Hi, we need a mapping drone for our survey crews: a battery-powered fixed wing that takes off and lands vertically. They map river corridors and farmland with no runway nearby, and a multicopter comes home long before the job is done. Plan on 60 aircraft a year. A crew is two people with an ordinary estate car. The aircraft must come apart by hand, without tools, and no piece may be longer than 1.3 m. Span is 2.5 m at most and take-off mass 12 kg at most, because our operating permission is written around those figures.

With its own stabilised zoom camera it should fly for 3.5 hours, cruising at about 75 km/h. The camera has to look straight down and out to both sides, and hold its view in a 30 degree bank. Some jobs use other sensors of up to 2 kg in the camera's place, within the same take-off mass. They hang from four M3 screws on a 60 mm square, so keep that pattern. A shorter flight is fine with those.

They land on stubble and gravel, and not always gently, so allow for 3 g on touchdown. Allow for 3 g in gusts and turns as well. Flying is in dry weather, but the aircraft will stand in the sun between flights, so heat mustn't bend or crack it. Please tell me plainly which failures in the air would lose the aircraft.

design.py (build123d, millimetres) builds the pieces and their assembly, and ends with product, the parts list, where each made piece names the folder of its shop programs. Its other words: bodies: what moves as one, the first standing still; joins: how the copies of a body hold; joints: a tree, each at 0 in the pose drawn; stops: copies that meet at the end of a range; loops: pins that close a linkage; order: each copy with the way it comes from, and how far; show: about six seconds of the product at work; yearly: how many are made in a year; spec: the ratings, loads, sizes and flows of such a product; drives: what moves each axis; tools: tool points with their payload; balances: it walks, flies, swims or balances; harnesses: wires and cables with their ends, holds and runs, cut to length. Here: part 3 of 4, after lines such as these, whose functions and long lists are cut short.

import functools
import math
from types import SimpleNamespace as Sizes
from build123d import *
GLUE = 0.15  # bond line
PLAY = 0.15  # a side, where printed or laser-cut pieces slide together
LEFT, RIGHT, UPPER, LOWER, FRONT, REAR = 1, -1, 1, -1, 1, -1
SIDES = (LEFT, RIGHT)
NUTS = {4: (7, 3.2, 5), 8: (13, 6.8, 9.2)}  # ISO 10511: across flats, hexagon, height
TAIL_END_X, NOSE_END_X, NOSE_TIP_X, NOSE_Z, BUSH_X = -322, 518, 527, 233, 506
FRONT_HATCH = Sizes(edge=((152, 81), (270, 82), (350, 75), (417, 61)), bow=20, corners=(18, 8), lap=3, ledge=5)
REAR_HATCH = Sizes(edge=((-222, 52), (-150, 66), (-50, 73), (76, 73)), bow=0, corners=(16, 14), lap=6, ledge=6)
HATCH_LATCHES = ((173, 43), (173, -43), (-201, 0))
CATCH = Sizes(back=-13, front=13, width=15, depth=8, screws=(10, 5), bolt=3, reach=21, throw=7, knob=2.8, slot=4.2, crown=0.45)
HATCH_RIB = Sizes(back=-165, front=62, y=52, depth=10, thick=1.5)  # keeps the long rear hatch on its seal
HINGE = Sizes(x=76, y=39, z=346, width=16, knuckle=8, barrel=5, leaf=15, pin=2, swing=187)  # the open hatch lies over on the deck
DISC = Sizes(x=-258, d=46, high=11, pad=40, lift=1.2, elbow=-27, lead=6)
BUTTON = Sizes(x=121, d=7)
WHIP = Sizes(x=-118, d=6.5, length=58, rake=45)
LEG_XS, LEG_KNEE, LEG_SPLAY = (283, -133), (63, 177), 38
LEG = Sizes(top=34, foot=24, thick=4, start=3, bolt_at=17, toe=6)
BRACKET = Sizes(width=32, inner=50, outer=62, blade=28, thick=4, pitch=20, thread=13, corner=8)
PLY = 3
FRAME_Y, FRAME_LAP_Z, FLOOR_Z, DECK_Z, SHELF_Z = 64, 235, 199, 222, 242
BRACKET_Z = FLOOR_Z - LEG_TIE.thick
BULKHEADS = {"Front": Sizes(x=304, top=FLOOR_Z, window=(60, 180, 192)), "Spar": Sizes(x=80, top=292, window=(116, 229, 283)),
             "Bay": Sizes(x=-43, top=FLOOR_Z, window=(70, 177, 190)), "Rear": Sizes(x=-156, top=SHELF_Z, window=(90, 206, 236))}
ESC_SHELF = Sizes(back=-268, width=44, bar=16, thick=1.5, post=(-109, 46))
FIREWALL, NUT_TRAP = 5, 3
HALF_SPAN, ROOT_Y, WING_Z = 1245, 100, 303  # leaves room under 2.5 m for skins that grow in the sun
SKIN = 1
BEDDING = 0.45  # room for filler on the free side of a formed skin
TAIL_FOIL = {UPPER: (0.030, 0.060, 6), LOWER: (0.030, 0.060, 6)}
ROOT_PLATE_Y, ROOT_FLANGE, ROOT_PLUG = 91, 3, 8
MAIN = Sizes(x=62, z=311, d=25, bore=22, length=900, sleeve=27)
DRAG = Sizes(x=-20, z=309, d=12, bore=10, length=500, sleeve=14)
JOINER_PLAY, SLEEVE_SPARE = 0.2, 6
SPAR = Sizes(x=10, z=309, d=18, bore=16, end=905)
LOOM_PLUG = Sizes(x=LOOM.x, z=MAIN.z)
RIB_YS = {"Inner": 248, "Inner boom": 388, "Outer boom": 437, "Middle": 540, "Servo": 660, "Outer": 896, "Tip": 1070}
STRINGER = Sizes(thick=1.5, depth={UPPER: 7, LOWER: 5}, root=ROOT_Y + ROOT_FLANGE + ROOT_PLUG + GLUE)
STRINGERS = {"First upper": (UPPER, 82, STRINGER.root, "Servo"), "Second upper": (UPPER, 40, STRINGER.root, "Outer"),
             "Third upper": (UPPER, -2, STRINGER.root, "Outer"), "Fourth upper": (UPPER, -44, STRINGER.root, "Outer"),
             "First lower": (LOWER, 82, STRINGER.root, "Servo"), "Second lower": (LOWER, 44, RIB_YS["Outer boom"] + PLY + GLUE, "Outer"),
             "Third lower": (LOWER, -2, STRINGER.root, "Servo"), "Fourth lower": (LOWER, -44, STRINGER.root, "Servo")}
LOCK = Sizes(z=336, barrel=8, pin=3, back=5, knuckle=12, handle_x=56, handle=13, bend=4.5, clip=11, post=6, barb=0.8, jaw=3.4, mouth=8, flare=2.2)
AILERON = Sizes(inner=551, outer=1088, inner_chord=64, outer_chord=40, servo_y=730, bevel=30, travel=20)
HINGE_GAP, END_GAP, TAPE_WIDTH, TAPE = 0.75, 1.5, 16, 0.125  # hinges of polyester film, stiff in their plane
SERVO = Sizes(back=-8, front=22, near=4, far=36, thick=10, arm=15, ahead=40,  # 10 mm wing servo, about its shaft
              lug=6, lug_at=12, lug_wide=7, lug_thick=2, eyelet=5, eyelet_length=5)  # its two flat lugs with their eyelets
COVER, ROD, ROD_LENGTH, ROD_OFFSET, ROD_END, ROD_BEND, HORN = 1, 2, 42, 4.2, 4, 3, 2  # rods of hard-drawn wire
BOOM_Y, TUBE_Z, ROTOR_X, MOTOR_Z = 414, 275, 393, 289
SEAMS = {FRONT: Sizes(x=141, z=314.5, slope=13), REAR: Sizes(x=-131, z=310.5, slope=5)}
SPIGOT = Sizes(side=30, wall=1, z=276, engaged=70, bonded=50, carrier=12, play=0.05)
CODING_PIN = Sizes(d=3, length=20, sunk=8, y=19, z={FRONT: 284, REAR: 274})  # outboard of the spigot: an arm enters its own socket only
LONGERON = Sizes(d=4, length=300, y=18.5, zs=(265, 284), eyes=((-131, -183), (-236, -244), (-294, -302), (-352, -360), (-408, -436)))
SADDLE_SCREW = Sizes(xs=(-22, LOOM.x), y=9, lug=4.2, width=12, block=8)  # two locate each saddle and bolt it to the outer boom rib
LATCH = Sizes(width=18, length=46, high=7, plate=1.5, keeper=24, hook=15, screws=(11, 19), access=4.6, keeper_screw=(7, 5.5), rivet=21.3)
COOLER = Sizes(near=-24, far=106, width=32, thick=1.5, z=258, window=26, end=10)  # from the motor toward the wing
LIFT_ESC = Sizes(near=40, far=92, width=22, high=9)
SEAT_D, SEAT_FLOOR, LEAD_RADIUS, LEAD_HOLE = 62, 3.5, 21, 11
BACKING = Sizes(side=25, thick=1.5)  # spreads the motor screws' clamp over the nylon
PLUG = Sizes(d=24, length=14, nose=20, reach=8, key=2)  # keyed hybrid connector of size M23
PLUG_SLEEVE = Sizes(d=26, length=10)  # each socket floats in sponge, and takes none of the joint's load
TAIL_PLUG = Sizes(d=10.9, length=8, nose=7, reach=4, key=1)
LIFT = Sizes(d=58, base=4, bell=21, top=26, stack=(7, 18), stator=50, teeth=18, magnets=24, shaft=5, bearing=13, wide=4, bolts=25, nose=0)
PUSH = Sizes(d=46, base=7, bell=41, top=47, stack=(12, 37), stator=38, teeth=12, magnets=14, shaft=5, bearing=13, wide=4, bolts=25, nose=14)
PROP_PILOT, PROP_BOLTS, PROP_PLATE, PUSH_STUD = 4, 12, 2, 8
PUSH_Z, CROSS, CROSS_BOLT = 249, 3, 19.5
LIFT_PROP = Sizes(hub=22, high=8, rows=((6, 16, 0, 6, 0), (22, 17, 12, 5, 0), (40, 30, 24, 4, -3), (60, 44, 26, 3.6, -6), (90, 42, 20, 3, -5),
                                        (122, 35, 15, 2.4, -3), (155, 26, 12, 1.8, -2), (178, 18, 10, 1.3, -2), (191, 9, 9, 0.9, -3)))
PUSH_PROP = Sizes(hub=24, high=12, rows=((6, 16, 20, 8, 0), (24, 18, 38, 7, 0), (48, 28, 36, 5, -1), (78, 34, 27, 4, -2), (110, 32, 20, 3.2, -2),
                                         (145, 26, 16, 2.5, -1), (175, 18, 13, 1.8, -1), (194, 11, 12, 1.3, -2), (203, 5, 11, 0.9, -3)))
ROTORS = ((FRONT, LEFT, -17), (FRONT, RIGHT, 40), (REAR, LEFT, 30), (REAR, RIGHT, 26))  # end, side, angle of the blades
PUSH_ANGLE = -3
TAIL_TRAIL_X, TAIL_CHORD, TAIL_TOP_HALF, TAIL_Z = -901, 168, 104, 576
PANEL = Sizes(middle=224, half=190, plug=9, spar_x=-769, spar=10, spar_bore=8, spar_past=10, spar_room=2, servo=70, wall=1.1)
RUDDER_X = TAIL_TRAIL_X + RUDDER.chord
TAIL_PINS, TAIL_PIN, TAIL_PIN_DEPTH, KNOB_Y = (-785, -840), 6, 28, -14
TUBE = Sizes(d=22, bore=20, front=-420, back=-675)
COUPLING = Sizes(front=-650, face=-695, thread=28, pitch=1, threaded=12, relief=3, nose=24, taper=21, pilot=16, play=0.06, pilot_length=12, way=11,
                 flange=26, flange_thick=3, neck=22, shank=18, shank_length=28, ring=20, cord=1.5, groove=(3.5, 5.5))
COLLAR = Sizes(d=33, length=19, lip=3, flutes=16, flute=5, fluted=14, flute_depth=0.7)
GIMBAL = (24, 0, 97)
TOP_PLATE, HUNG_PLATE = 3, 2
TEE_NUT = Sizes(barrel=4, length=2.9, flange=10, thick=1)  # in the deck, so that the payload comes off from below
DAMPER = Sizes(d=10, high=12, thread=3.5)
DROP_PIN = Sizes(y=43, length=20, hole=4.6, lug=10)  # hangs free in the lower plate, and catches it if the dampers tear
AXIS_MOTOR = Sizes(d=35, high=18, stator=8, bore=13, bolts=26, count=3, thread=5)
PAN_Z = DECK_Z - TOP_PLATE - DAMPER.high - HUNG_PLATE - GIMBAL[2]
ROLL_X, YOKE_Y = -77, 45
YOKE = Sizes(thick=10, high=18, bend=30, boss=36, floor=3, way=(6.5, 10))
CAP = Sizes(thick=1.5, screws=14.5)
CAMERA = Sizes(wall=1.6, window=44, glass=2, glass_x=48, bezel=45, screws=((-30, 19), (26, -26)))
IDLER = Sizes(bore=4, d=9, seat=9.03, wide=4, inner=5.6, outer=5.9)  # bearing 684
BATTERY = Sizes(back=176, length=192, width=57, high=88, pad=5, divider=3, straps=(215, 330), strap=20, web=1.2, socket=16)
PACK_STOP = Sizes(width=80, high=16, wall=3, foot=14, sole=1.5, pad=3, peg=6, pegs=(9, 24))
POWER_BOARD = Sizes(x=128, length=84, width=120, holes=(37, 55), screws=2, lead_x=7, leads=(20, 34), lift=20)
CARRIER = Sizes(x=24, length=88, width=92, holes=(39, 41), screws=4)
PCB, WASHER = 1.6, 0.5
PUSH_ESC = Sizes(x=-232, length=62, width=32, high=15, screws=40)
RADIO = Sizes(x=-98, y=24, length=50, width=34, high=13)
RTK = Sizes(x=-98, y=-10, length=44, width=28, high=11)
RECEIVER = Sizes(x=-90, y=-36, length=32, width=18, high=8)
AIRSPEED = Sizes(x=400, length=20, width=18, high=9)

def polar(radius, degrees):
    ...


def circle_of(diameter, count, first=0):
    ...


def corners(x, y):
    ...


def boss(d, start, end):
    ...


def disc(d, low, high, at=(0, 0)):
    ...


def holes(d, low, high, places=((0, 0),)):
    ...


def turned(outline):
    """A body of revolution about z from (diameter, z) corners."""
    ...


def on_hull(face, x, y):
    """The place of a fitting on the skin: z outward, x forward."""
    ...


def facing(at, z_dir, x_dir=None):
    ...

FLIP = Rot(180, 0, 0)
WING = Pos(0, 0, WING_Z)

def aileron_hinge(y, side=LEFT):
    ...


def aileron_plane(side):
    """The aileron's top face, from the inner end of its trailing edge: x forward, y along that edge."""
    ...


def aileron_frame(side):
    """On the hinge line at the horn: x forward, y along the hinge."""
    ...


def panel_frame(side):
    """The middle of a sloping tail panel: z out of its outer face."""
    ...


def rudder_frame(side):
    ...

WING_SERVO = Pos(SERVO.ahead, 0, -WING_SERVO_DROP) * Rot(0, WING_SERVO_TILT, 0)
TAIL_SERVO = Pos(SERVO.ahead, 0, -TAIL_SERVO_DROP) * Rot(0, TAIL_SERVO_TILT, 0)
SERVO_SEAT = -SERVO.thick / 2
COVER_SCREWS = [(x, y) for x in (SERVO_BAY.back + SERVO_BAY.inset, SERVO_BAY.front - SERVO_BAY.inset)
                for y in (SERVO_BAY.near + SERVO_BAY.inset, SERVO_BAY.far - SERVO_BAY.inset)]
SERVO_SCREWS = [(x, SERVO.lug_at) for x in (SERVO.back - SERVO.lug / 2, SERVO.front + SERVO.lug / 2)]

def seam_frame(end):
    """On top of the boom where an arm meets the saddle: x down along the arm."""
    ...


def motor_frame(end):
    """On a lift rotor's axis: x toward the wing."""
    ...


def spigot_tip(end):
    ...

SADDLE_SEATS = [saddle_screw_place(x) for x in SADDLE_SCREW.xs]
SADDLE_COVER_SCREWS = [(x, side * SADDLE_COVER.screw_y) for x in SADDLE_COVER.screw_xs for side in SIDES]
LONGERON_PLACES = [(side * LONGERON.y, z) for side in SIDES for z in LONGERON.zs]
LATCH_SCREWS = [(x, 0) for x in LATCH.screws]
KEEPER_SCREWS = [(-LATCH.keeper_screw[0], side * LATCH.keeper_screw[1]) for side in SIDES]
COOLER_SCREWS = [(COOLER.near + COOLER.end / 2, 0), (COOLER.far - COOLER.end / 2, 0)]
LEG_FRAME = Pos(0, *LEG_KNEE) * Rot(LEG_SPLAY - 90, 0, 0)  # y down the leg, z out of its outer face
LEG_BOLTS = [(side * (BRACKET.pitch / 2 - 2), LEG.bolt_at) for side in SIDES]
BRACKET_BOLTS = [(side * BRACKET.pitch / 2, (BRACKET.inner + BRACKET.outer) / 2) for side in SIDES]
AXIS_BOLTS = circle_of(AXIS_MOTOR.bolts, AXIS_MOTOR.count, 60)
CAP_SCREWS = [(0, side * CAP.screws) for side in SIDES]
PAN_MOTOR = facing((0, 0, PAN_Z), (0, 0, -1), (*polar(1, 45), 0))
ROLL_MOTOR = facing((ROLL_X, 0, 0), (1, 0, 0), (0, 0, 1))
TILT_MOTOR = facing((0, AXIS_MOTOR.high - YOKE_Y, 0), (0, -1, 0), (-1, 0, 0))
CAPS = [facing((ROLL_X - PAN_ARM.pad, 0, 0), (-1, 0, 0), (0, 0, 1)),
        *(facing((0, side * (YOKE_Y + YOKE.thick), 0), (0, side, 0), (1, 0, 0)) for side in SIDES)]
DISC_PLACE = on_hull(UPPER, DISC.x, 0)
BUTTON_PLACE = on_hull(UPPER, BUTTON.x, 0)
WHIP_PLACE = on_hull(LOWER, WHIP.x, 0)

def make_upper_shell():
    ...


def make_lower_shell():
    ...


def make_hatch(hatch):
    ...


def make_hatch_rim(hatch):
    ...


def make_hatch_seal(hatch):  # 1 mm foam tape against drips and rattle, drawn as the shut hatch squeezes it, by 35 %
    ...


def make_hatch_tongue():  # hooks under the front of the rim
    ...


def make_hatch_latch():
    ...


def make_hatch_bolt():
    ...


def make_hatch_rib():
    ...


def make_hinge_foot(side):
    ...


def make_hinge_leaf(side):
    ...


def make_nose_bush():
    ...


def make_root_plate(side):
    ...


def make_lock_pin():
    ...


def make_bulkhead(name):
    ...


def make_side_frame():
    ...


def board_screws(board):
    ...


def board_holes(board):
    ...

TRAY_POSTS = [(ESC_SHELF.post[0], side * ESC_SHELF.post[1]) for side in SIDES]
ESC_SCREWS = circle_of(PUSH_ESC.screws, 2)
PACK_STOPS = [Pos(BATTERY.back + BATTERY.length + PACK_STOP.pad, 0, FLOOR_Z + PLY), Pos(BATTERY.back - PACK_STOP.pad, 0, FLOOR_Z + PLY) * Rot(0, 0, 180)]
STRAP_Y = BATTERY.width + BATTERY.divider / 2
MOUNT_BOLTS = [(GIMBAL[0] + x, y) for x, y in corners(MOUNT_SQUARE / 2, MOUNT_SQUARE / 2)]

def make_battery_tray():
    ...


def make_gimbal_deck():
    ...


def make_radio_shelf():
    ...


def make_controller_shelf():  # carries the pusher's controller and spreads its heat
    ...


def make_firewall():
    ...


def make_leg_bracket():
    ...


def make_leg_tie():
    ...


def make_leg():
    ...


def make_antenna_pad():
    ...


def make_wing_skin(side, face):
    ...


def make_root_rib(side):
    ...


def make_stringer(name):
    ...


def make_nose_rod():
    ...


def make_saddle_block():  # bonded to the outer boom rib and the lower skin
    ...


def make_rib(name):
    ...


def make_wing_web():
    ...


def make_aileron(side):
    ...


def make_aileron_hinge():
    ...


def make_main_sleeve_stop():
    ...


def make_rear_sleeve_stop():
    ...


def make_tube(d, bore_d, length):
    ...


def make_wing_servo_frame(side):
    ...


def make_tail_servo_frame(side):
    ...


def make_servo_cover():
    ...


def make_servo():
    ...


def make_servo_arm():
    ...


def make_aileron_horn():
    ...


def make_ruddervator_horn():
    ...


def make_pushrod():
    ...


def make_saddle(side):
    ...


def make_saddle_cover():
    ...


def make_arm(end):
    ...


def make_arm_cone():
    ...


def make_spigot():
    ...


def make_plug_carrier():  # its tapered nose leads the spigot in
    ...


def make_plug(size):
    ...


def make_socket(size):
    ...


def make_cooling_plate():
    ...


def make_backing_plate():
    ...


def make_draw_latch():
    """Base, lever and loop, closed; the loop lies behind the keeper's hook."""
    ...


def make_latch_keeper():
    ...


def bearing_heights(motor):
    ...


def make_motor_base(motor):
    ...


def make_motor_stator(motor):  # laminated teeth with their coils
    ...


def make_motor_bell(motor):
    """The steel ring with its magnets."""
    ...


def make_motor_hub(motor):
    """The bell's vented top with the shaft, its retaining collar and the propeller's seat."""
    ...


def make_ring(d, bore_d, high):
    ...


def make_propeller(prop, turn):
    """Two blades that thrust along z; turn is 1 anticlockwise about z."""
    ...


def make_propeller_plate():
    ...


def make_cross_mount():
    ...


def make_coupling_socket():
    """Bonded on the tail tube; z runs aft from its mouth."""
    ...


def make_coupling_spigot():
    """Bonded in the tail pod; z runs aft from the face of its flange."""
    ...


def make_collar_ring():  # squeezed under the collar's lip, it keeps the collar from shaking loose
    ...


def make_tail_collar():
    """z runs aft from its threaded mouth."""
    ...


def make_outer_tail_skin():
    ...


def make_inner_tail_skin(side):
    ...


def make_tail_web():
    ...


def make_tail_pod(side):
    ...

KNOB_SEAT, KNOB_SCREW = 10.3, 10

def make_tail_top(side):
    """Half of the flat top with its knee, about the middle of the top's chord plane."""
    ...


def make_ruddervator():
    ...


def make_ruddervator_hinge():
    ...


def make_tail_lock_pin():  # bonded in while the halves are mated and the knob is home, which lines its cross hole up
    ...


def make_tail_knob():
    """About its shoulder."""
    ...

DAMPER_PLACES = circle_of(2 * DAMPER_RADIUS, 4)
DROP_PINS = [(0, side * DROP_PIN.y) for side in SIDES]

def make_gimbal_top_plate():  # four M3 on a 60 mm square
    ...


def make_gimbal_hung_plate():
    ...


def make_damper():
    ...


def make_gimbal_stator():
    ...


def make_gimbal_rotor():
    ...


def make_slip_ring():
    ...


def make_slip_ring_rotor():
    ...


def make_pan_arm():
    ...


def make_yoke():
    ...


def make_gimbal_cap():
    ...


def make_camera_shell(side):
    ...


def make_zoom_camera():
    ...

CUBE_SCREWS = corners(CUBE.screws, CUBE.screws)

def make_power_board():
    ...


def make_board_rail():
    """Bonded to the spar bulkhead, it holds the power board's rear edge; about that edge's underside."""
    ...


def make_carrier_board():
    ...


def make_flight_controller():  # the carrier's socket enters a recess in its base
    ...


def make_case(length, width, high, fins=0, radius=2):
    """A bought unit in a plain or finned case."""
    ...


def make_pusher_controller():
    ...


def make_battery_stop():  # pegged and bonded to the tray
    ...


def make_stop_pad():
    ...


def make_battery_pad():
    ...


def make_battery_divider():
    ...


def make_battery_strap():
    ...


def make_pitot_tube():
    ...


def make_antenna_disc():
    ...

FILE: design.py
def make_antenna_elbow():
    with BuildPart() as elbow:
        disc(DISC.lead, -7, 5.5, (DISC.elbow, 0))
        fillet(elbow.edges().sort_by(Axis.Z)[-1], 1.5)
        boss(3, (DISC.elbow, 0, 2), (-DISC.d / 2, 0, 2))
    return elbow.part


def make_whip_aerial():
    aft, out = polar(WHIP.length, 180 - WHIP.rake)
    with BuildPart() as whip:
        turned([(0, -6), (WHIP.d, -6), (WHIP.d, 0.1), (10, 0.1), (10, 6), (7, 9), (0, 9)])
        add(Solid.make_cone(3, 2.2, WHIP.length, Plane((0, 0, 4), z_dir=(aft, 0, out))))
    return whip.part


def make_arming_button():  # sunk in its guard
    with BuildPart() as button:
        turned([(0, -12), (BUTTON.d, -12), (BUTTON.d, BEDDING), (BUTTON.d + 1.5, BEDDING), (BUTTON.d + 1.5, 0.9), (5, 0.9), (5, 0.3), (0, 0.3)])
    return button.part


# ---------------------------------------------------------------- fasteners

HEADS = {("ISO4762", 2.5): (4.5, 2.5, 2), ("ISO4762", 3): (5.5, 3, 2.5), ("ISO4762", 4): (7, 4, 3),
         ("ISO7380", 3): (5.7, 1.65, 2), ("ISO7380", 4): (7.6, 2.2, 2.5), ("TAPPING", 2.2): (4.2, 1.8, 1.5)}  # diameter, height, key


def make_screw(kind, d, length):
    head, high, key = HEADS[kind, d]
    crown = [(head, high - 0.3), (head - 0.5, high)] if kind == "ISO4762" else [(head, 0.25 * high), (0.85 * head, 0.65 * high), (0.55 * head, high)]
    tip = [(0.4, -length), (d, 0.8 * d - length)] if kind == "TAPPING" else [(0.77 * d, -length), (d, 0.12 * d - length)]
    with BuildPart() as screw:
        turned([(0, -length), *tip, (d, 0), (head, 0), *crown, (0, high)])
        with BuildSketch(Plane.XY.offset(high)):
            RegularPolygon(key / 2, 6, major_radius=False)
        extrude(amount=-0.55 * high, mode=Mode.SUBTRACT)
    return screw.part


def make_hexagon(d, flats, hexagon, high):
    """A lock nut, or with no crown a spacer."""
    with BuildPart() as nut:
        with BuildSketch():
            RegularPolygon(flats / 2, 6, major_radius=False)
        extrude(amount=hexagon)
        disc(0.9 * flats, 0, high)
        holes(d, 0, high)
    return nut.part


def make_tee_nut():
    t = TEE_NUT
    with BuildPart() as nut:
        turned([(3, -t.length), (t.barrel, -t.length), (t.barrel, 0), (t.flange, 0), (t.flange, t.thick), (3, t.thick)])
    return nut.part


def make_insert(d, length):
    with BuildPart() as insert:
        disc(d + 1, -length, 0)
        holes(d, -length, 0)
    return insert.part


# ---------------------------------------------------------------- assembly
# Pairs count left, right; rotors front left, front right, rear left, rear right; controls ailerons, then ruddervators

def across(tube, y, side=LEFT):
    return facing((tube.x, side * y, tube.z), (0, side, 0), (1, 0, 0))


def on_boom(side, x, z, toward):
    return facing((x, side * BOOM_Y, z), (toward, 0, 0), (0, 1, 0))


def each(places, spots, z=0, down=False):
    """A pattern of spots on each place; down turns what stands there over."""
    return [place * Pos(*at, z) * Rot(180 * down, 0, 0) for place in places for at in spots]


def web_place(side):
    inner, outer = (aileron_hinge(y, side) for y in (AILERON.inner, AILERON.outer))
    along = Vector(outer.X - inner.X, outer.Y - inner.Y)
    return WING * facing((inner.X + HINGE_GAP, inner.Y, 0), along.cross(Vector(0, 0, 1)), along) * Pos(0, 0, -PLY * (side == RIGHT))


def strip_place(side):
    inner, outer = (aileron_hinge(y, side) for y in (AILERON.inner, AILERON.outer))
    normal = aileron_plane(side).z_dir
    return WING * facing((inner + outer) / 2, normal, (outer - inner).cross(normal))


def rib_places(name):
    return [WING * Plane.XZ.offset(y).location for y in (-RIB_YS[name] - PLY, RIB_YS[name])]


def stringer_places(name):
    x = STRINGERS[name][1]
    return [facing((x - side * STRINGER.thick / 2, 0, WING_Z), (side, 0, 0), (0, side, 0)) for side in SIDES]


def bulkhead_place(name):
    return Plane.YZ.offset(BULKHEADS[name].x).location


HOME, MOUNT = Location(), Pos(GIMBAL)
BOOMS = [Pos(0, side * BOOM_Y, 0) for side in SIDES]
PANELS = [panel_frame(side) for side in SIDES]
PODS = [Pos(0, side * BOOM_Y, 0) * motor_frame(end) for end, side, _ in ROTORS]
MOTORS = [pod * Pos(0, 0, MOTOR_Z) for pod in PODS]
BACKINGS = [motor * Pos(0, 0, -SEAT_FLOOR - BACKING.thick) for motor in MOTORS]
BELLS = [Pos(end * ROTOR_X, side * BOOM_Y, MOTOR_Z) * Rot(0, 0, angle) for end, side, angle in ROTORS]
HUBS = [bell * Pos(0, 0, LIFT.top) for bell in BELLS]
LATCHES = [Pos(0, side * BOOM_Y, 0) * seam_frame(end) for end, side, _ in ROTORS]
SPIGOTS = [on_boom(side, spigot_tip(end), SPIGOT.z, end) for end, side, _ in ROTORS]
ARM_PLUGS = [spigot * FLIP * Pos(0, 0, 0.5) for spigot in SPIGOTS]
ROOT_PLUGS = [across(LOOM_PLUG, ROOT_Y, side) * FLIP for side in SIDES]
COUPLINGS = [on_boom(side, COUPLING.face, TUBE_Z, REAR) for side in SIDES]
TAIL_PLUGS = [coupling * FLIP * Pos(0, 0, COUPLING.pilot_length + 0.5) for coupling in COUPLINGS]
CONTROLS = [WING * aileron_frame(side) for side in SIDES] + [panel_frame(side) * rudder_frame(side) for side in SIDES]
SEATS = [control * seat for control, seat in zip(CONTROLS, (WING_SERVO, WING_SERVO, TAIL_SERVO, TAIL_SERVO))]
SERVOS = [seat * Rot(90 - 90 * side, 0, 0) for seat, side in zip(SEATS, SIDES * 2)]
SHAFTS = [Location(seat.position, control.orientation) for seat, control in zip(SEATS, CONTROLS)]
RODS = [shaft * Pos(0, 0, -SERVO.arm) for shaft in SHAFTS]
BRACKETS = [Pos(x, 0, 0) * Rot(0, 0, 90 - 90 * side) for x in LEG_XS for side in SIDES]

LEGS = [bracket * LEG_FRAME for bracket in BRACKETS]
CATCHES = [on_hull(UPPER, x, y) for x, y in HATCH_LATCHES]
SADDLE_BOLTS = [Pos(0, side * (BOOM_Y + SADDLE_SCREW.y), 0) * seat * Rot(0, 0, 90 - 90 * side) for side in SIDES for seat in SADDLE_SEATS]
HINGES = [Pos(HINGE.x, side * HINGE.y, HINGE.z) for side in SIDES]
PUSHER = facing((TAIL_END_X - CROSS, 0, PUSH_Z), (-1, 0, 0), (0, 0, -1))
PUSH_HUB = PUSHER * Pos(0, 0, PUSH.top + PUSH.nose + PUSH_PROP.high)
STATORS = [MOUNT * motor for motor in (PAN_MOTOR, ROLL_MOTOR, TILT_MOTOR)]
GIMBAL_ROTORS = [stator * Rot(0, 0, turn) for stator, turn in zip(STATORS, (0, 90, 0))]
HUNG = MOUNT * Pos(0, 0, PAN_Z)
TRAY_TOP, DECK_TOP = FLOOR_Z + PLY, DECK_Z + PLY
POWER_PLACE = Pos(POWER_BOARD.x, 0, TRAY_TOP + POWER_BOARD.lift)
CARRIER_PLACE = Pos(CARRIER.x, 0, DECK_TOP + DAMPER.high)
BATTERY_X = BATTERY.back + BATTERY.length / 2
PACKS = [Pos(BATTERY_X, side * (STRAP_Y - BATTERY.width / 2), TRAY_TOP + BATTERY.pad) for side in SIDES]
PIN_PLACES = [Pos(x, TAIL_PIN_DEPTH, TAIL_Z) * Rot(90, 0, 0) for x in TAIL_PINS]
KNOB = Pos(TAIL_PINS[0], KNOB_Y, TAIL_Z)


def make_sleeve(tube, length):
    return make_tube(tube.sleeve, tube.d + JOINER_PLAY, length)


def make_unit(unit, fins=0, radius=2):
    return make_case(unit.length, unit.width, unit.high, fins, radius)


if __name__ == "__main__":
    one = functools.cache(lambda make, *sizes: make(*sizes))
    tapping, m3_short, m3_long = make_screw("TAPPING", 2.2, 6.5), make_screw("ISO7380", 3, 6), make_screw("ISO7380", 3, 8)
    motor_screw, small_screw, bolt, nut = make_screw("ISO4762", 3, 8), make_screw("ISO4762", 2.5, 6), make_screw("ISO7380", 4, 16), make_hexagon(4, *NUTS[4])
    lift_base, lift_stator, lift_bell, lift_hub = (make(LIFT) for make in (make_motor_base, make_motor_stator, make_motor_bell, make_motor_hub))
    plug, socket, tail_plug, tail_socket = make_plug(PLUG), make_socket(PLUG), make_plug(TAIL_PLUG), make_socket(TAIL_PLUG)
    main_sleeve, drag_sleeve = (make_sleeve(tube, tube.length / 2 - ROOT_Y + SLEEVE_SPARE) for tube in (MAIN, DRAG))
    clockwise, anticlockwise = make_propeller(LIFT_PROP, -1), make_propeller(LIFT_PROP, 1)
    motor_bearing = make_ring(LIFT.bearing, LIFT.shaft, LIFT.wide)
    assembly = Compound(children=[
        HOME * make_lower_shell(),  # Lower shell-1
        HOME * make_upper_shell(),  # Upper shell-1
        HOME * make_nose_bush(),  # Nose bush-1
        HOME * make_hatch(FRONT_HATCH),  # Front hatch-1
        HOME * make_hatch(REAR_HATCH),  # Rear hatch-1
        HOME * make_hatch_rim(FRONT_HATCH),  # Front hatch rim-1
        HOME * make_hatch_rim(REAR_HATCH),  # Rear hatch rim-1
        HOME * make_hatch_seal(FRONT_HATCH),  # Front hatch seal-1
        HOME * make_hatch_seal(REAR_HATCH),  # Rear hatch seal-1
        HOME * make_hatch_tongue(),  # Hatch tongue-1
        *[place * one(make_hatch_latch) for place in CATCHES],  # Hatch latch
        *[place * one(make_hatch_bolt) for place in CATCHES],  # Latch slider
        *[place * tapping for place in each(CATCHES, corners(*CATCH.screws))],  # Hatch screw
        *[Plane.XZ.offset(y).location * one(make_hatch_rib) for y in (-HATCH_RIB.y - HATCH_RIB.thick, HATCH_RIB.y)],  # Hatch rib
        HINGES[0] * make_hinge_foot(LEFT),  # Left hinge foot-1
        HINGES[1] * make_hinge_foot(RIGHT),  # Right hinge foot-1
        HINGES[0] * make_hinge_leaf(LEFT),  # Left hinge leaf-1
        HINGES[1] * make_hinge_leaf(RIGHT),  # Right hinge leaf-1
        *[place * Pos(0, HINGE.width / 2, 0) * Rot(90, 0, 0) * one(make_tube, HINGE.pin, 0, HINGE.width) for place in HINGES],  # Hinge pin
        WING * make_root_plate(LEFT),  # Left root plate-1
        WING * make_root_plate(RIGHT),  # Right root plate-1
        *[Pos(LOCK.handle_x, side * ROOT_Y, LOCK.z) * Rot(90 - 90 * side, 0, 0) * one(make_lock_pin) for side in SIDES],  # Wing lock pin
        *[Plane.XZ.offset(y).location * one(make_side_frame) for y in (-FRAME_Y - PLY, FRAME_Y)],  # Side frame
        bulkhead_place("Front") * make_bulkhead("Front"),  # Front bulkhead-1
        bulkhead_place("Spar") * make_bulkhead("Spar"),  # Spar bulkhead-1
        bulkhead_place("Bay") * make_bulkhead("Bay"),  # Bay bulkhead-1
        bulkhead_place("Rear") * make_bulkhead("Rear"),  # Rear bulkhead-1
        HOME * make_firewall(),  # Firewall-1
        Pos(0, 0, FLOOR_Z) * make_battery_tray(),  # Battery tray-1
        Pos(0, 0, DECK_Z) * make_gimbal_deck(),  # Gimbal deck-1
        Pos(0, 0, FLOOR_Z) * make_radio_shelf(),  # Radio shelf-1
        Pos(0, 0, SHELF_Z) * make_controller_shelf(),  # Controller shelf-1
        across(MAIN, -ROOT_Y) * make_sleeve(MAIN, 2 * ROOT_Y),  # Main centre sleeve-1
        across(DRAG, -ROOT_Y) * make_sleeve(DRAG, 2 * ROOT_Y),  # Rear centre sleeve-1
        across(MAIN, -MAIN.length / 2) * make_tube(MAIN.d, MAIN.bore, MAIN.length),  # Main joiner-1
        across(DRAG, -DRAG.length / 2) * make_tube(DRAG.d, DRAG.bore, DRAG.length),  # Rear joiner-1
        *[place * one(make_leg_bracket) for place in BRACKETS],  # Leg bracket
        *[place * one(make_screw, "ISO4762", 4, 10) for place in each(BRACKETS, BRACKET_BOLTS, FLOOR_Z)],  # Bracket screw
        *[Pos(x, 0, BRACKET_Z) * one(make_leg_tie) for x in LEG_XS],  # Leg tie
        *[place * Pos(0, 0, -LEG.thick) * one(make_leg) for place in LEGS],  # Leg
        *[place * bolt for place in each(LEGS, LEG_BOLTS, BRACKET.thick)],  # Leg screw
        *[place * nut for place in each(LEGS, LEG_BOLTS, -LEG.thick, True)],  # Leg nut

        WING * make_wing_skin(LEFT, UPPER),  # Left upper wing skin-1
        WING * make_wing_skin(LEFT, LOWER),  # Left lower wing skin-1
        WING * make_wing_skin(RIGHT, UPPER),  # Right upper wing skin-1
        WING * make_wing_skin(RIGHT, LOWER),  # Right lower wing skin-1
        WING * make_root_rib(LEFT),  # Left root rib-1
        WING * make_root_rib(RIGHT),  # Right root rib-1
        *[place * one(make_rib, "Inner") for place in rib_places("Inner")],  # Inner rib
        *[place * one(make_rib, "Inner boom") for place in rib_places("Inner boom")],  # Inner boom rib
        *[place * one(make_rib, "Outer boom") for place in rib_places("Outer boom")],  # Outer boom rib
        *[place * one(make_rib, "Middle") for place in rib_places("Middle")],  # Middle rib
        *[place * one(make_rib, "Servo") for place in rib_places("Servo")],  # Servo rib
        *[place * one(make_rib, "Outer") for place in rib_places("Outer")],  # Outer rib
        *[place * one(make_rib, "Tip") for place in rib_places("Tip")],  # Tip rib
        *[place * one(make_stringer, "First upper") for place in stringer_places("First upper")],  # First upper stringer
        *[place * one(make_stringer, "Second upper") for place in stringer_places("Second upper")],  # Second upper stringer
        *[place * one(make_stringer, "Third upper") for place in stringer_places("Third upper")],  # Third upper stringer
        *[place * one(make_stringer, "Fourth upper") for place in stringer_places("Fourth upper")],  # Fourth upper stringer
        *[place * one(make_stringer, "First lower") for place in stringer_places("First lower")],  # First lower stringer
        *[place * one(make_stringer, "Second lower") for place in stringer_places("Second lower")],  # Second lower stringer
        *[place * one(make_stringer, "Third lower") for place in stringer_places("Third lower")],  # Third lower stringer
        *[place * one(make_stringer, "Fourth lower") for place in stringer_places("Fourth lower")],  # Fourth lower stringer
        *[WING * Rot(90 - 90 * side, 0, 0) * one(make_nose_rod) for side in SIDES],  # Nose rod
        *[across(MAIN, ROOT_Y, side) * main_sleeve for side in SIDES],  # Main wing sleeve
        *[across(DRAG, ROOT_Y, side) * drag_sleeve for side in SIDES],  # Rear wing sleeve
        *[across(MAIN, MAIN.length / 2 + PLAY, side) * one(make_main_sleeve_stop) for side in SIDES],  # Main sleeve stop
        *[across(DRAG, DRAG.length / 2 + PLAY, side) * one(make_rear_sleeve_stop) for side in SIDES],  # Rear sleeve stop
        *[across(SPAR, ROOT_Y + ROOT_FLANGE, side) * one(make_tube, SPAR.d, SPAR.bore, SPAR.end - ROOT_Y) for side in SIDES],  # Wing spar
        *[web_place(side) * one(make_wing_web) for side in SIDES],  # Wing web
        WING * aileron_plane(LEFT).location * make_aileron(LEFT),  # Left aileron-1
        WING * aileron_plane(RIGHT).location * make_aileron(RIGHT),  # Right aileron-1
        *[strip_place(side) * one(make_aileron_hinge) for side in SIDES],  # Aileron hinge strip
        SEATS[0] * make_wing_servo_frame(LEFT),  # Left wing servo frame-1
        SEATS[1] * make_wing_servo_frame(RIGHT),  # Right wing servo frame-1
        SEATS[2] * make_tail_servo_frame(LEFT),  # Left tail servo frame-1
        SEATS[3] * make_tail_servo_frame(RIGHT),  # Right tail servo frame-1
        *[place * one(make_servo) for place in SERVOS],  # Servo
        *[place * Rot(0, 0, 90 - 90 * side) * one(make_servo_arm) for place, side in zip(SHAFTS, SIDES * 2)],  # Servo arm
        *[place * Pos(x, side * y, -SERVO.eyelet_length / 2) * FLIP * one(make_screw, "TAPPING", 2.2, 9.5)
          for place, side in zip(SEATS, SIDES * 2) for x, y in SERVO_SCREWS],  # Servo screw
        *[place * Pos(0, 0, SERVO_SEAT - COVER) * one(make_servo_cover) if side == LEFT else place * Pos(0, 0, SERVO_SEAT) * FLIP * one(make_servo_cover)
          for place, side in zip(SEATS, SIDES * 2)],  # Servo cover
        *[place * Pos(x, side * y, SERVO_SEAT - COVER) * FLIP * tapping for place, side in zip(SEATS, SIDES * 2) for x, y in COVER_SCREWS],  # Cover screw
        *[place * one(make_aileron_horn) for place in CONTROLS[:2]],  # Aileron horn
        *[place * one(make_ruddervator_horn) for place in CONTROLS[2:]],  # Ruddervator horn
        *[place * one(make_pushrod) for place in RODS],  # Pushrod
        *[place * Pos(x, HORN / 2 + 0.2, 0) * Rot(-90, 0, 0) * one(make_ring, 6, ROD, 1) for place in RODS for x in (0, -ROD_LENGTH)],  # Rod clip

        BOOMS[0] * make_saddle(LEFT),  # Left saddle-1
        BOOMS[1] * make_saddle(RIGHT),  # Right saddle-1
        *[place * Pos(0, 0, SKIN + GLUE) * one(make_saddle_block) for place in SADDLE_BOLTS],  # Saddle block
        *[place * Pos(0, 0, SKIN + GLUE) * FLIP * one(make_insert, 3, 5) for place in SADDLE_BOLTS],  # Saddle insert
        *[place * Pos(0, 0, -SADDLE_SCREW.lug) * FLIP * one(make_screw, "ISO4762", 3, 10) for place in SADDLE_BOLTS],  # Saddle screw
        *[place * Pos(0, 0, COOLER.z) * one(make_saddle_cover) for place in BOOMS],  # Saddle cover
        *[place * tapping for place in each(BOOMS, SADDLE_COVER_SCREWS, COOLER.z, True)],  # Saddle cover screw
        *[place * one(make_arm, FRONT) for place in BOOMS],  # Front arm
        *[place * one(make_arm, REAR) for place in BOOMS],  # Rear arm
        *[place * one(make_arm_cone) for place in BOOMS],  # Arm cone
        *[Pos(0, y, 0) * on_boom(side, SEAMS[REAR].x - 0.5, z, REAR) * one(make_tube, LONGERON.d, 0, LONGERON.length)
          for side in SIDES for y, z in LONGERON_PLACES],  # Arm longeron
        *[Pos(0, side * CODING_PIN.y, 0) * on_boom(side, SEAMS[end].x + end * CODING_PIN.sunk, CODING_PIN.z[end], -end)
          * one(make_tube, CODING_PIN.d, 0, CODING_PIN.length) for end, side, _ in ROTORS],  # Coding pin
        *[place * Pos(0, 0, 2) * one(make_spigot) for place in SPIGOTS],  # Arm spigot
        *[place * one(make_plug_carrier) for place in SPIGOTS],  # Plug carrier
        *[place * plug for place in ARM_PLUGS],  # Arm plug
        *[place * socket for place in ARM_PLUGS],  # Arm socket
        *[place * plug for place in ROOT_PLUGS],  # Wing plug
        *[place * socket for place in ROOT_PLUGS],  # Wing socket
        *[place * one(make_ring, PLUG_SLEEVE.d, PLUG.d + 0.05, PLUG_SLEEVE.length) for place in ARM_PLUGS + ROOT_PLUGS],  # Socket sleeve
        *[place * one(make_draw_latch) for place in LATCHES],  # Draw latch
        *[place * one(make_latch_keeper) for place in LATCHES],  # Latch keeper
        *[place * tapping for place in each(LATCHES, LATCH_SCREWS, LATCH.plate)],  # Latch screw
        *[place * tapping for place in each(LATCHES, KEEPER_SCREWS, LATCH.plate)],  # Keeper screw
        *[place * Pos(0, 0, COOLER.z) * one(make_cooling_plate) for place in PODS],  # Cooling plate
        *[place * tapping for place in each(PODS, COOLER_SCREWS, COOLER.z, True)],  # Cooling plate screw
        *[place * Pos((LIFT_ESC.near + LIFT_ESC.far) / 2, 0, COOLER.z + COOLER.thick)
          * one(make_case, LIFT_ESC.far - LIFT_ESC.near, LIFT_ESC.width, LIFT_ESC.high)
          for place in PODS],  # Lift controller
        *[place * lift_base for place in MOTORS],  # Lift motor base
        *[place * lift_stator for place in MOTORS],  # Lift motor stator
        *[place * Pos(0, 0, z) * motor_bearing for place in MOTORS for z in bearing_heights(LIFT)],  # Lift motor bearing
        *[place * lift_bell for place in BELLS],  # Lift motor bell
        *[place * lift_hub for place in BELLS],  # Lift motor hub
        *[place * one(make_backing_plate) for place in BACKINGS],  # Backing plate
        *[place * one(make_screw, "ISO4762", 3, 10) for place in each(BACKINGS, circle_of(LIFT.bolts, 4, 45), 0, True)],  # Lift motor screw
        *[place * clockwise for place in HUBS[::3]],  # Clockwise propeller
        *[place * anticlockwise for place in HUBS[1:3]],  # Anticlockwise propeller
        *[place * Pos(0, 0, LIFT_PROP.high) * one(make_propeller_plate) for place in HUBS],  # Propeller plate
        *[place * one(make_screw, "ISO4762", 3, 14) for place in each(HUBS, circle_of(PROP_BOLTS, 2), LIFT_PROP.high + PROP_PLATE)],  # Propeller screw

        PUSHER * Pos(0, 0, -CROSS) * make_cross_mount(),  # Cross mount-1
        *[place * bolt for place in each([PUSHER], corners(CROSS_BOLT, CROSS_BOLT))],  # Firewall screw
        *[place * nut for place in each([PUSHER], corners(CROSS_BOLT, CROSS_BOLT), -CROSS - FIREWALL, True)],  # Firewall nut
        PUSHER * make_motor_base(PUSH),  # Pusher motor base-1
        PUSHER * make_motor_stator(PUSH),  # Pusher motor stator-1
        *[PUSHER * Pos(0, 0, z) * motor_bearing for z in bearing_heights(PUSH)],  # Pusher motor bearing
        PUSHER * make_motor_bell(PUSH),  # Pusher motor bell-1
        PUSHER * make_motor_hub(PUSH),  # Pusher motor hub-1
        *[place * motor_screw for place in each([PUSHER], circle_of(PUSH.bolts, 4, 45), -CROSS, True)],  # Pusher motor screw
        PUSH_HUB * FLIP * Rot(0, 0, 90 + PUSH_ANGLE) * make_propeller(PUSH_PROP, 1),  # Pusher propeller-1
        PUSH_HUB * make_ring(24, 8.4, 2),  # Propeller washer-1
        PUSH_HUB * Pos(0, 0, 2) * make_hexagon(PUSH_STUD, *NUTS[8]),  # Propeller nut-1
        Pos(PUSH_ESC.x, 0, SHELF_Z) * FLIP * make_pusher_controller(),  # Pusher controller-1
        *[place * m3_short for place in each([Pos(PUSH_ESC.x, 0, SHELF_Z)], ESC_SCREWS, ESC_SHELF.thick)],  # Shelf screw

        *[on_boom(side, TUBE.front, TUBE_Z, REAR) * one(make_tube, TUBE.d, TUBE.bore, TUBE.front - TUBE.back) for side in SIDES],  # Tail tube
        *[on_boom(side, COUPLING.front, TUBE_Z, REAR) * one(make_coupling_socket) for side in SIDES],  # Coupling socket
        *[place * one(make_coupling_spigot) for place in COUPLINGS],  # Coupling spigot
        *[place * Pos(0, 0, sum(COUPLING.groove) / 2) * one(make_collar_ring) for place in COUPLINGS],  # Collar ring
        *[place * Pos(0, 0, COUPLING.flange_thick + COLLAR.lip - COLLAR.length) * one(make_tail_collar) for place in COUPLINGS],  # Tail collar
        *[place * tail_plug for place in TAIL_PLUGS],  # Tail plug
        *[place * tail_socket for place in TAIL_PLUGS],  # Tail socket
        PANELS[0] * make_tail_pod(LEFT),  # Left tail pod-1
        PANELS[1] * make_tail_pod(RIGHT),  # Right tail pod-1
        *[place * one(make_outer_tail_skin) for place in PANELS],  # Outer tail skin
        PANELS[0] * make_inner_tail_skin(LEFT),  # Left inner tail skin-1
        PANELS[1] * make_inner_tail_skin(RIGHT),  # Right inner tail skin-1
        *[place * facing((RUDDER_X + HINGE_GAP, GLUE - PANEL.half, 0), (1, 0, 0), (0, 1, 0)) * one(make_tail_web) for place in PANELS],  # Tail web
        *[place * Pos(PANEL.spar_x, PANEL.half + PANEL.spar_past, 0) * Rot(90, 0, 0)
          * one(make_tube, PANEL.spar, PANEL.spar_bore, 2 * (PANEL.half + PANEL.spar_past))
          for place in PANELS],  # Tail spar
        *[place * Pos(RUDDER_X, 0, 0) * one(make_ruddervator) for place in PANELS],  # Ruddervator
        *[place * Pos(0, -side * PANEL.servo, 0) * Rot(0, -TAIL_FOIL[UPPER][2], 0) * Pos(0, 0, GLUE / 2) * one(make_ruddervator_hinge)
          for place, side in zip(CONTROLS[2:], SIDES)],  # Ruddervator hinge strip
        Pos(0, 0, TAIL_Z) * make_tail_top(LEFT),  # Left tail top-1
        Pos(0, 0, TAIL_Z) * make_tail_top(RIGHT),  # Right tail top-1
        PIN_PLACES[0] * make_tail_lock_pin(),  # Tail lock pin-1
        PIN_PLACES[1] * make_tube(TAIL_PIN, 0, 2 * TAIL_PIN_DEPTH),  # Tail pin-1
        KNOB * Pos(0, 0, KNOB_SEAT) * make_insert(3, 5),  # Knob insert-1
        KNOB * Pos(0, 0, KNOB_SEAT) * make_tail_knob(),  # Tail thumb screw-1

        HUNG * Pos(0, 0, HUNG_PLATE + DAMPER.high) * make_gimbal_top_plate(),  # Gimbal top plate-1
        HUNG * make_gimbal_hung_plate(),  # Gimbal hung plate-1
        *[place * one(make_damper) for place in each([HUNG], DAMPER_PLACES, HUNG_PLATE)],  # Gimbal damper
        *[place * m3_short for place in each([HUNG], DAMPER_PLACES, HUNG_PLATE + DAMPER.high + TOP_PLATE)],  # Upper damper screw
        *[place * one(make_screw, "ISO7380", 3, 5) for place in each([HUNG], DAMPER_PLACES, 0, True)],  # Lower damper screw
        *[place * one(make_screw, "ISO7380", 3, DROP_PIN.length)
          for place in each([HUNG], DROP_PINS, HUNG_PLATE + DAMPER.high + TOP_PLATE - DROP_PIN.length, True)],  # Drop pin
        *[place * one(make_tee_nut) for place in each([HOME], MOUNT_BOLTS, DECK_TOP)],  # Tee nut
        *[place * motor_screw for place in each([HOME], MOUNT_BOLTS, DECK_Z - TOP_PLATE, True)],  # Gimbal mount screw
        *[place * one(make_gimbal_stator) for place in STATORS],  # Gimbal motor stator
        *[place * one(make_gimbal_rotor) for place in GIMBAL_ROTORS],  # Gimbal motor rotor
        *[place * small_screw for place in each(STATORS[:1], AXIS_BOLTS, -HUNG_PLATE, True) + each(STATORS[1:], AXIS_BOLTS, -YOKE.floor, True)],  # Stator screw
        *[place * small_screw for place in each(GIMBAL_ROTORS, AXIS_BOLTS, AXIS_MOTOR.high + YOKE.floor)],  # Rotor screw
        STATORS[0] * make_slip_ring(),  # Slip ring-1
        STATORS[0] * make_slip_ring_rotor(),  # Slip ring rotor-1
        MOUNT * make_pan_arm(),  # Pan arm-1
        MOUNT * make_yoke(),  # Yoke-1
        *[MOUNT * place * one(make_gimbal_cap) for place in CAPS],  # Gimbal cap
        *[MOUNT * place * tapping for place in each(CAPS, CAP_SCREWS, CAP.thick)],  # Cap screw
        MOUNT * Pos(0, YOKE_Y - 0.5, 0) * Rot(-90, 0, 0) * make_ring(IDLER.d, IDLER.outer, IDLER.wide),  # Tilt bearing outer ring-1
        MOUNT * Pos(0, YOKE_Y - 0.5, 0) * Rot(-90, 0, 0) * make_ring(IDLER.inner, IDLER.bore, IDLER.wide),  # Tilt bearing inner ring-1
        MOUNT * Pos(0, YOKE_Y - 0.5, 0) * Rot(-90, 0, 0) * make_insert(4, 6),  # Tilt insert-1
        MOUNT * Pos(0, YOKE_Y - 0.5 + IDLER.wide, 0) * Rot(-90, 0, 0) * make_screw("ISO4762", 4, 10),  # Tilt screw-1
        MOUNT * make_camera_shell(LEFT),  # Left camera shell-1
        MOUNT * make_camera_shell(RIGHT),  # Right camera shell-1
        *[MOUNT * Pos(x, 1.5, z) * Rot(-90, 0, 0) * tapping for x, z in CAMERA.screws],  # Camera screw
        MOUNT * make_zoom_camera(),  # Zoom camera-1
        MOUNT * Pos(CAMERA.glass_x, 0, 0) * Rot(0, 90, 0) * make_tube(CAMERA.window, 0, CAMERA.glass),  # Camera window-1

        POWER_PLACE * make_power_board(),  # Power board-1
        *[place * one(make_hexagon, 3, 5.5, POWER_BOARD.lift, POWER_BOARD.lift) for place in each([HOME], board_holes(POWER_BOARD), TRAY_TOP)],  # Board spacer
        *[place * one(make_hexagon, 3, 5.5, SHELF_Z - TRAY_TOP, SHELF_Z - TRAY_TOP) for place in each([HOME], TRAY_POSTS, TRAY_TOP)],  # Tray post
        *[place * m3_long for place in each([HOME], TRAY_POSTS, FLOOR_Z, True) + each([HOME], TRAY_POSTS, SHELF_Z + ESC_SHELF.thick)],  # Post screw
        CARRIER_PLACE * make_carrier_board(),  # Carrier board-1
        *[place * one(make_damper) for place in each([HOME], board_holes(CARRIER), DECK_TOP)],  # Board damper
        *[place * m3_long for place in each([HOME], board_holes(POWER_BOARD), FLOOR_Z, True)],  # Tray screw
        *[place * m3_short for place in each([HOME], board_holes(CARRIER), DECK_Z, True)],  # Deck screw
        *[place * m3_short for place in each([POWER_PLACE], board_screws(POWER_BOARD), PCB)],  # Board screw
        POWER_PLACE * Pos(-POWER_BOARD.length / 2, 0, 0) * make_board_rail(),  # Board rail-1
        *[place * one(make_ring, 7, 3.2, WASHER) for place in each([CARRIER_PLACE], board_screws(CARRIER), PCB)],  # Carrier washer
        *[place * one(make_screw, "ISO7380", 3, 5) for place in each([CARRIER_PLACE], board_screws(CARRIER), PCB + WASHER)],  # Carrier screw
        CARRIER_PLACE * Pos(0, 0, PCB) * make_flight_controller(),  # Flight controller-1
        *[place * small_screw for place in each([CARRIER_PLACE], CUBE_SCREWS, 0, True)],  # Controller screw
        Pos(BATTERY_X, 0, TRAY_TOP) * make_battery_pad(),  # Battery pad-1
        Pos(BATTERY_X, BATTERY.divider / 2, TRAY_TOP + BATTERY.pad) * Rot(90, 0, 0) * make_battery_divider(),  # Battery divider-1
        *[place * one(make_case, BATTERY.length, BATTERY.width, BATTERY.high, 0, 5) for place in PACKS],  # Battery
        *[Pos(x, 0, FLOOR_Z) * one(make_battery_strap) for x in BATTERY.straps],  # Battery strap
        *[place * one(make_battery_stop) for place in PACK_STOPS],  # Battery stop
        *[place * Plane.YZ.offset(-PACK_STOP.pad).location * one(make_stop_pad) for place in PACK_STOPS],  # Stop pad
        Pos(RADIO.x, RADIO.y, TRAY_TOP) * make_unit(RADIO, 7),  # Data radio-1
        Pos(RTK.x, RTK.y, TRAY_TOP) * make_unit(RTK),  # RTK receiver-1
        Pos(RECEIVER.x, RECEIVER.y, TRAY_TOP) * make_unit(RECEIVER),  # Pilot receiver-1
        Pos(AIRSPEED.x, 0, TRAY_TOP) * make_unit(AIRSPEED),  # Airspeed sensor-1
        Pos(NOSE_TIP_X, 0, NOSE_Z) * Rot(0, 90, 0) * make_pitot_tube(),  # Pitot tube-1
        DISC_PLACE * make_antenna_pad(),  # Antenna pad-1
        DISC_PLACE * Pos(0, 0, DISC.lift) * make_antenna_disc(),  # Antenna disc-1
        DISC_PLACE * Pos(0, 0, DISC.lift) * make_antenna_elbow(),  # Antenna elbow-1
        WHIP_PLACE * make_whip_aerial(),  # Whip aerial-1
        BUTTON_PLACE * make_arming_button(),  # Arming button-1
    ])


# ---------------------------------------------------------------- pieces

WHITE, BLACK, CARBON, BLADE, BRIGHT = "#e9ebee paint", "black paint", "#1c1d20 plastic", "#4a4a4e plastic", "aluminium"
ANODISED = "black"
HANDS = ("Left", "Right")
UP, DOWN, FORE, AFT, PORT, STARBOARD = (0, 0, 1), (0, 0, -1), (1, 0, 0), (-1, 0, 0), (0, 1, 0), (0, -1, 0)


def made(material, finish, *names, **more):
    return {name: {"folder": name.lower().replace(" ", "_"), "material": material, "finish": finish, **more} for name in names}


def pair(*names):
    return [f"{hand} {name}" for name in names for hand in HANDS]


def bought(what, material, finish, grams, **more):
    return {"bought": what, "material": material, "finish": finish, "grams": grams, **more}


def standard(what, *names, **more):
    return {name: {"bought": what, **more} for name in names}

def thread(d, start, end, male=False, pitch=None):
    return {"male": male, "d": d, "pitch": pitch or {2.5: 0.45, 3: 0.5, 4: 0.7, 8: 1.25}[d], "from": start, "to": end}


def tapped(d, spots, start, end):
    return [thread(d, (*at, start), (*at, end)) for at in spots]


def carbon_tube(d, bore_d, length):
    return bought(f"carbon fibre tube {d} x {bore_d}, {length:g} long", "carbon fibre", CARBON,
                  round(math.pi * (d * d - bore_d * bore_d) * length * 1.55 / 4000))


def joiner_sleeve(tube, length):
    return carbon_tube(tube.sleeve, tube.d + JOINER_PLAY, length)


LIFT_MOTOR = "brushless outrunner motor 5010, 280 rpm/V, 44.4 V 1000 W"
PUSH_MOTOR = "brushless outrunner motor 3825, 200 rpm/V, 44.4 V 1100 W, M8 adapter"
GIMBAL_MOTOR = "hollow-shaft gimbal motor 35 mm with bearings, encoder, stop pin at 160 degrees and CAN driver, 12 V 0.12 N m"
WING_SERVO_NAME = "digital wing servo 10 mm, metal gears 300:1, 7.4 V 1 N m, 0.09 s to 60 degrees, with arm"
HATCH_LATCH = "spring hatch latch, 7 mm throw"
SLIP_RING_NAME = "capsule slip ring 12.4 mm, 8 ways 2 A"
ANTENNA = "multi-band GNSS antenna with lead"
BOBBIN = bought("rubber bobbin mount 10 x 12, M3 female both ends", "rubber", "black rubber", 2.5,
                threads=tapped(3, [(0, 0)], 0, DAMPER.thread) + tapped(3, [(0, 0)], DAMPER.high, DAMPER.high - DAMPER.thread))
SOCKET_LENGTH = COUPLING.front - COUPLING.face
PIECES = {
    **made("ASA", WHITE, "Lower shell", "Upper shell", "Front hatch", "Rear hatch", "Front hatch rim", "Rear hatch rim", "Outer tail skin", "Saddle cover",
           *pair("upper wing skin", "lower wing skin", "inner tail skin")),
    **made("ASA", "white plastic", "Hatch rib", *(f"{name} stringer" for name in STRINGERS)),
    **made("PA12", WHITE, "Nose bush", "Firewall", "Antenna pad", "Front arm", "Rear arm", "Arm cone", "Pan arm", "Yoke", "Gimbal cap",
           *pair("root plate", "root rib", "saddle", "tail pod", "tail top", "camera shell")),
    **made("PA12", "#b9bbbd plastic", "Hatch tongue", "Plug carrier", "Saddle block", "Battery stop", "Board rail",
           *pair("hinge foot", "hinge leaf", "wing servo frame", "tail servo frame")),
    **made("PA12", "black plastic", "Aileron horn", "Ruddervator horn"),
    **made("plywood", "plywood", "Side frame", "Battery tray", "Gimbal deck", "Radio shelf",
           "Main sleeve stop", "Rear sleeve stop", *(f"{name} bulkhead" for name in BULKHEADS), *(f"{name} rib" for name in RIB_YS)),
    **made("plywood", WHITE, "Wing web", "Tail web"),
    **made("cedar", WHITE, "Ruddervator", *pair("aileron")),
    **made("PET", "#e9ebee plastic", "Aileron hinge strip", "Ruddervator hinge strip", flexible=True),
    **made("foam", "black rubber", "Battery pad", "Battery divider", "Stop pad"),
    **made("aluminium 6061-T6", BRIGHT, "Cooling plate", "Backing plate", "Controller shelf", "Tail lock pin"),
    **made("aluminium 7075-T6", BRIGHT, "Leg bracket", "Leg tie"),
    **made("aluminium 6061-T6", WHITE, "Servo cover"),
    **made("aluminium 6061-T6", ANODISED, "Propeller plate", "Cross mount", "Gimbal hung plate", "Coupling spigot"),
    **made("aluminium 6061-T6", ANODISED, "Gimbal top plate", threads=tapped(3, DROP_PINS, 0, TOP_PLATE)),
    **made("aluminium 6061-T6", ANODISED, "Coupling socket",
           threads=[thread(COUPLING.thread, (0, 0, SOCKET_LENGTH), (0, 0, SOCKET_LENGTH - COUPLING.threaded), True, COUPLING.pitch)]),
    **made("aluminium 6061-T6", ANODISED, "Tail collar", threads=[thread(COUPLING.thread, (0, 0, 0), (0, 0, COUPLING.threaded + 1), False, COUPLING.pitch)]),
    **made("aluminium 7075-T6", ANODISED, "Leg"),
    **made("aluminium 6063-T6", BRIGHT, "Arm spigot"),
    **made("stainless steel 304", "stainless steel", "Pushrod", "Wing lock pin"),
    **made("FR4", "black plastic", "Power board", "Carrier board"),
    "Main joiner": carbon_tube(MAIN.d, MAIN.bore, MAIN.length),
    "Rear joiner": carbon_tube(DRAG.d, DRAG.bore, DRAG.length),
    "Wing spar": carbon_tube(SPAR.d, SPAR.bore, SPAR.end - ROOT_Y),
    "Tail tube": carbon_tube(TUBE.d, TUBE.bore, TUBE.front - TUBE.back),
    "Tail spar": carbon_tube(PANEL.spar, PANEL.spar_bore, 2 * (PANEL.half + PANEL.spar_past)),
    "Tail pin": bought("carbon fibre rod 6, 56 long", "carbon fibre", CARBON, 2.5),
    "Arm longeron": bought("pultruded carbon fibre rod 4, 300 long", "carbon fibre", CARBON, 5.8),
    "Nose rod": bought("ASA welding rod 4, 970 long", "ASA", "white plastic", 13),
    "Main centre sleeve": joiner_sleeve(MAIN, 2 * ROOT_Y),
    "Rear centre sleeve": joiner_sleeve(DRAG, 2 * ROOT_Y),
    "Main wing sleeve": joiner_sleeve(MAIN, MAIN.length / 2 - ROOT_Y + SLEEVE_SPARE),
    "Rear wing sleeve": joiner_sleeve(DRAG, DRAG.length / 2 - ROOT_Y + SLEEVE_SPARE),
    "Front hatch seal": bought("self-adhesive foam tape 4 x 1, 840 long", "foam", "black rubber", 1),
    "Rear hatch seal": bought("self-adhesive foam tape 4 x 1, 830 long", "foam", "black rubber", 1),
    "Hatch latch": bought(HATCH_LATCH, "PA6", "white plastic", 3),
    "Latch slider": bought(HATCH_LATCH, "stainless steel 304", "stainless steel", 2),
    "Draw latch": bought("over-centre draw latch (toggle clip) 46 mm, sprung loop, safety catch", "stainless steel 304", "stainless steel", 14),
    "Latch keeper": bought("keeper plate for draw latch", "stainless steel 304", "stainless steel", 5),
    # Each pair is bonded in while mated, which lines it up
    **{f"{name} {half}": bought(f"keyed push-in hybrid connector {half}, size M23, {contacts}, 100 V", "PA6", "black plastic", grams)
       for name, contacts, grams in (("Wing", "4 x 30 A and 8 x 5 A", 13), ("Arm", "2 x 30 A and 5 x 5 A", 10)) for half in ("plug", "socket")},
    "Socket sleeve": bought("silicone sponge tube 26 x 24, 10 long", "foam", "black rubber", 0.3),
    "Tail plug": bought("self-mating connector plug, 3 x 5 A", "PA6", "black plastic", 2),
    "Tail socket": bought("self-mating connector socket, 3 x 5 A", "PA6", "black plastic", 2),
    "Servo": bought(WING_SERVO_NAME, "aluminium 6061-T6", "#a02020 paint", 25),
    "Servo arm": bought(WING_SERVO_NAME, "aluminium 6061-T6", BRIGHT, 3),
    "Rod clip": bought("push-on retaining clip 2", "spring steel", "blackened steel", 0.1),
    "Lift controller": bought("brushless motor controller (ESC) 12S 50.4 V 40 A", "aluminium 6061-T6", BLACK, 28),
    "Lift motor base": bought(LIFT_MOTOR, "aluminium 6061-T6", BRIGHT, 24, threads=tapped(3, circle_of(LIFT.bolts, 4, 45), 0, LIFT.stack[0] - 1)),
    "Lift motor stator": bought(LIFT_MOTOR, "copper", "copper", 88),
    "Lift motor bearing": bought(LIFT_MOTOR, "bearing steel 100Cr6", "steel", 2.5),
    "Lift motor bell": bought(LIFT_MOTOR, "steel", BLACK, 48),
    "Lift motor hub": bought(LIFT_MOTOR, "aluminium 6061-T6", BRIGHT, 25, threads=tapped(3, circle_of(PROP_BOLTS, 2), LIFT.top, LIFT.bell)),
    "Clockwise propeller": bought("carbon propeller 15 x 8 CW", "carbon fibre", BLADE, 28),
    "Anticlockwise propeller": bought("carbon propeller 15 x 8 CCW", "carbon fibre", BLADE, 28),
    "Pusher controller": bought("brushless motor controller (ESC) 12S 50.4 V 60 A with heat sink", "aluminium 6061-T6", BLACK, 58,
                                threads=tapped(3, ESC_SCREWS, 0, 6)),
    "Pusher motor base": bought(PUSH_MOTOR, "aluminium 6061-T6", BLACK, 32, threads=tapped(3, circle_of(PUSH.bolts, 4, 45), 0, PUSH.stack[0] - 1)),
    "Pusher motor stator": bought(PUSH_MOTOR, "copper", "copper", 115),
    "Pusher motor bearing": bought(PUSH_MOTOR, "bearing steel 100Cr6", "steel", 2.5),
    "Pusher motor bell": bought(PUSH_MOTOR, "steel", BLACK, 75),
    "Pusher motor hub": bought(PUSH_MOTOR, "aluminium 7075-T6", BLACK, 38,
                               threads=[thread(PUSH_STUD, (0, 0, PUSH.top + PUSH.nose + 25), (0, 0, PUSH.top + PUSH.nose + 10), True)]),
    "Pusher propeller": bought("composite pusher propeller 16 x 10", "PA6-GF30", "#6b6b6c plastic", 45),
    "Propeller washer": bought("propeller washer 8.4 x 24 x 2", "aluminium 6061-T6", BLACK, 2),
    "Tail thumb screw": bought(f"knurled thumb screw M3 x {KNOB_SCREW} with locking patch", "aluminium 6061-T6", BRIGHT, 1.5,
                               threads=[thread(3, (0, 0, -KNOB_SCREW), (0, 0, 0), True)]),
    "Tee nut": bought("tee nut M3", "steel", "zinc steel", 0.7, threads=tapped(3, [(0, 0)], -TEE_NUT.length, TEE_NUT.thick)),
    "Gimbal damper": BOBBIN,
    "Board damper": BOBBIN,
    "Gimbal motor stator": bought(GIMBAL_MOTOR, "aluminium 6061-T6", "#d5d7d9 paint", 34, threads=tapped(2.5, AXIS_BOLTS, 0, AXIS_MOTOR.thread)),
    "Gimbal motor rotor": bought(GIMBAL_MOTOR, "aluminium 6061-T6", "#d5d7d9 paint", 22,
                                 threads=tapped(2.5, AXIS_BOLTS, AXIS_MOTOR.high, AXIS_MOTOR.high - AXIS_MOTOR.thread)),
    "Slip ring": bought(SLIP_RING_NAME, "PA6", "black plastic", 5),
    "Slip ring rotor": bought(SLIP_RING_NAME, "PA6", "black plastic", 2),
    "Zoom camera": bought("zoom camera module with tracker, IMU and Ethernet video, 12 V 4 W", "aluminium 6061-T6", BLACK, 120),
    "Camera window": bought("coated glass window 44 x 2", "glass", "#08090c paint", 8),
    "Board spacer": bought("hexagon spacer M3 x 20, female both ends", "aluminium 6061-T6", BRIGHT, 1.1, threads=tapped(3, [(0, 0)], 0, POWER_BOARD.lift)),
    "Tray post": bought("hexagon spacer M3 x 40, female both ends", "aluminium 6061-T6", BRIGHT, 2.2, threads=tapped(3, [(0, 0)], 0, SHELF_Z - TRAY_TOP)),
    "Flight controller": bought("flight controller module with three IMUs and barometers, 5 V 2.5 W", "aluminium 6061-T6", "#33353a paint", 35,
                                threads=tapped(2.5, CUBE_SCREWS, 0, 6)),
    "Battery": bought("semi-solid lithium-ion battery pack 6S 22.2 V 26 Ah 5C with protection and thermistor, anti-spark XT90 socket on top",
                      "PVC", "#1f6b4a plastic", 1950),
    "Battery strap": bought("hook-and-loop strap 20 x 480", "fabric", "black plastic", 8),
    "Data radio": bought("data and video radio, 50 km, 12 V 6 W", "aluminium 6061-T6", BLACK, 45),
    "RTK receiver": bought("RTK satellite receiver with compass, 5 V 0.7 W", "ABS", "#33353a plastic", 22),
    "Pilot receiver": bought("SBUS radio-control receiver, 5 V 0.3 W", "ABS", "black plastic", 8),
    "Airspeed sensor": bought("differential pressure airspeed sensor, I2C, 5 V", "ABS", "black plastic", 5),
    "Pitot tube": bought("pitot-static tube 5 x 100", "aluminium 6061-T6", BRIGHT, 8),
    "Antenna disc": bought(ANTENNA, "ASA", "white plastic", 24),
    "Antenna elbow": bought(ANTENNA, "PA6", "black plastic", 2),
    "Whip aerial": bought("bulkhead whip aerial with lead", "PA6", "black plastic", 8),
    "Arming button": bought("arming push button switch with lamp, 7 mm, 3.3 V", "PA6", "black plastic", 2),
    **standard("ISO2338 2x16", "Hinge pin", material="stainless steel 304"),
    **standard("ISO2338 3x20", "Coding pin", material="stainless steel 304"),
    **standard("BEARING 684", "Tilt bearing outer ring", "Tilt bearing inner ring"),
    **standard("ORING 20x1.5", "Collar ring"),
    **standard("INSERT M3x5", "Knob insert", "Saddle insert"),
    **standard("INSERT M4x6", "Tilt insert"),
    # Machine screws without a lock nut take medium threadlocker, and tapping screws a drop of cyanoacrylate
    **{name: {"bought": what, "material": "stainless steel 304", "finish": "stainless steel"} for what, names in {
        "TAPPING 2.2x6.5": ("Hatch screw", "Cover screw", "Latch screw", "Keeper screw", "Cooling plate screw", "Cap screw", "Camera screw",
                            "Saddle cover screw"),
        "TAPPING 2.2x9.5": ("Servo screw",),
        "ISO4762 M2.5x6": ("Stator screw", "Rotor screw", "Controller screw"),
        "ISO4762 M3x8": ("Pusher motor screw", "Gimbal mount screw"),
        "ISO4762 M3x10": ("Lift motor screw", "Saddle screw"),
        "ISO4762 M3x14": ("Propeller screw",),
        "ISO4762 M4x10": ("Tilt screw", "Bracket screw"),
        "ISO7380 M3x5": ("Lower damper screw", "Carrier screw"),
        "ISO7380 M3x6": ("Upper damper screw", "Board screw", "Deck screw", "Shelf screw"),
        "ISO7380 M3x8": ("Tray screw", "Post screw"),
        "ISO7380 M3x20": ("Drop pin",),
        "ISO7089 M3": ("Carrier washer",),
        "ISO7380 M4x16": ("Leg screw", "Firewall screw"),
        "ISO10511 M4": ("Leg nut", "Firewall nut"),
        "ISO7040 M8": ("Propeller nut",)}.items() for name in names},
}


# ---------------------------------------------------------------- bodies, joints and joins

def nth(number, *names):
    return [f"{name}-{number}" for name in names]


def batch(name, size, number=1):
    """The copies of the number-th set of that size."""
    return [f"{name}-{(number - 1) * size + k + 1}" for k in range(size)]


def joined(how, first, *others):
    return [[first, other, how] for other in others]
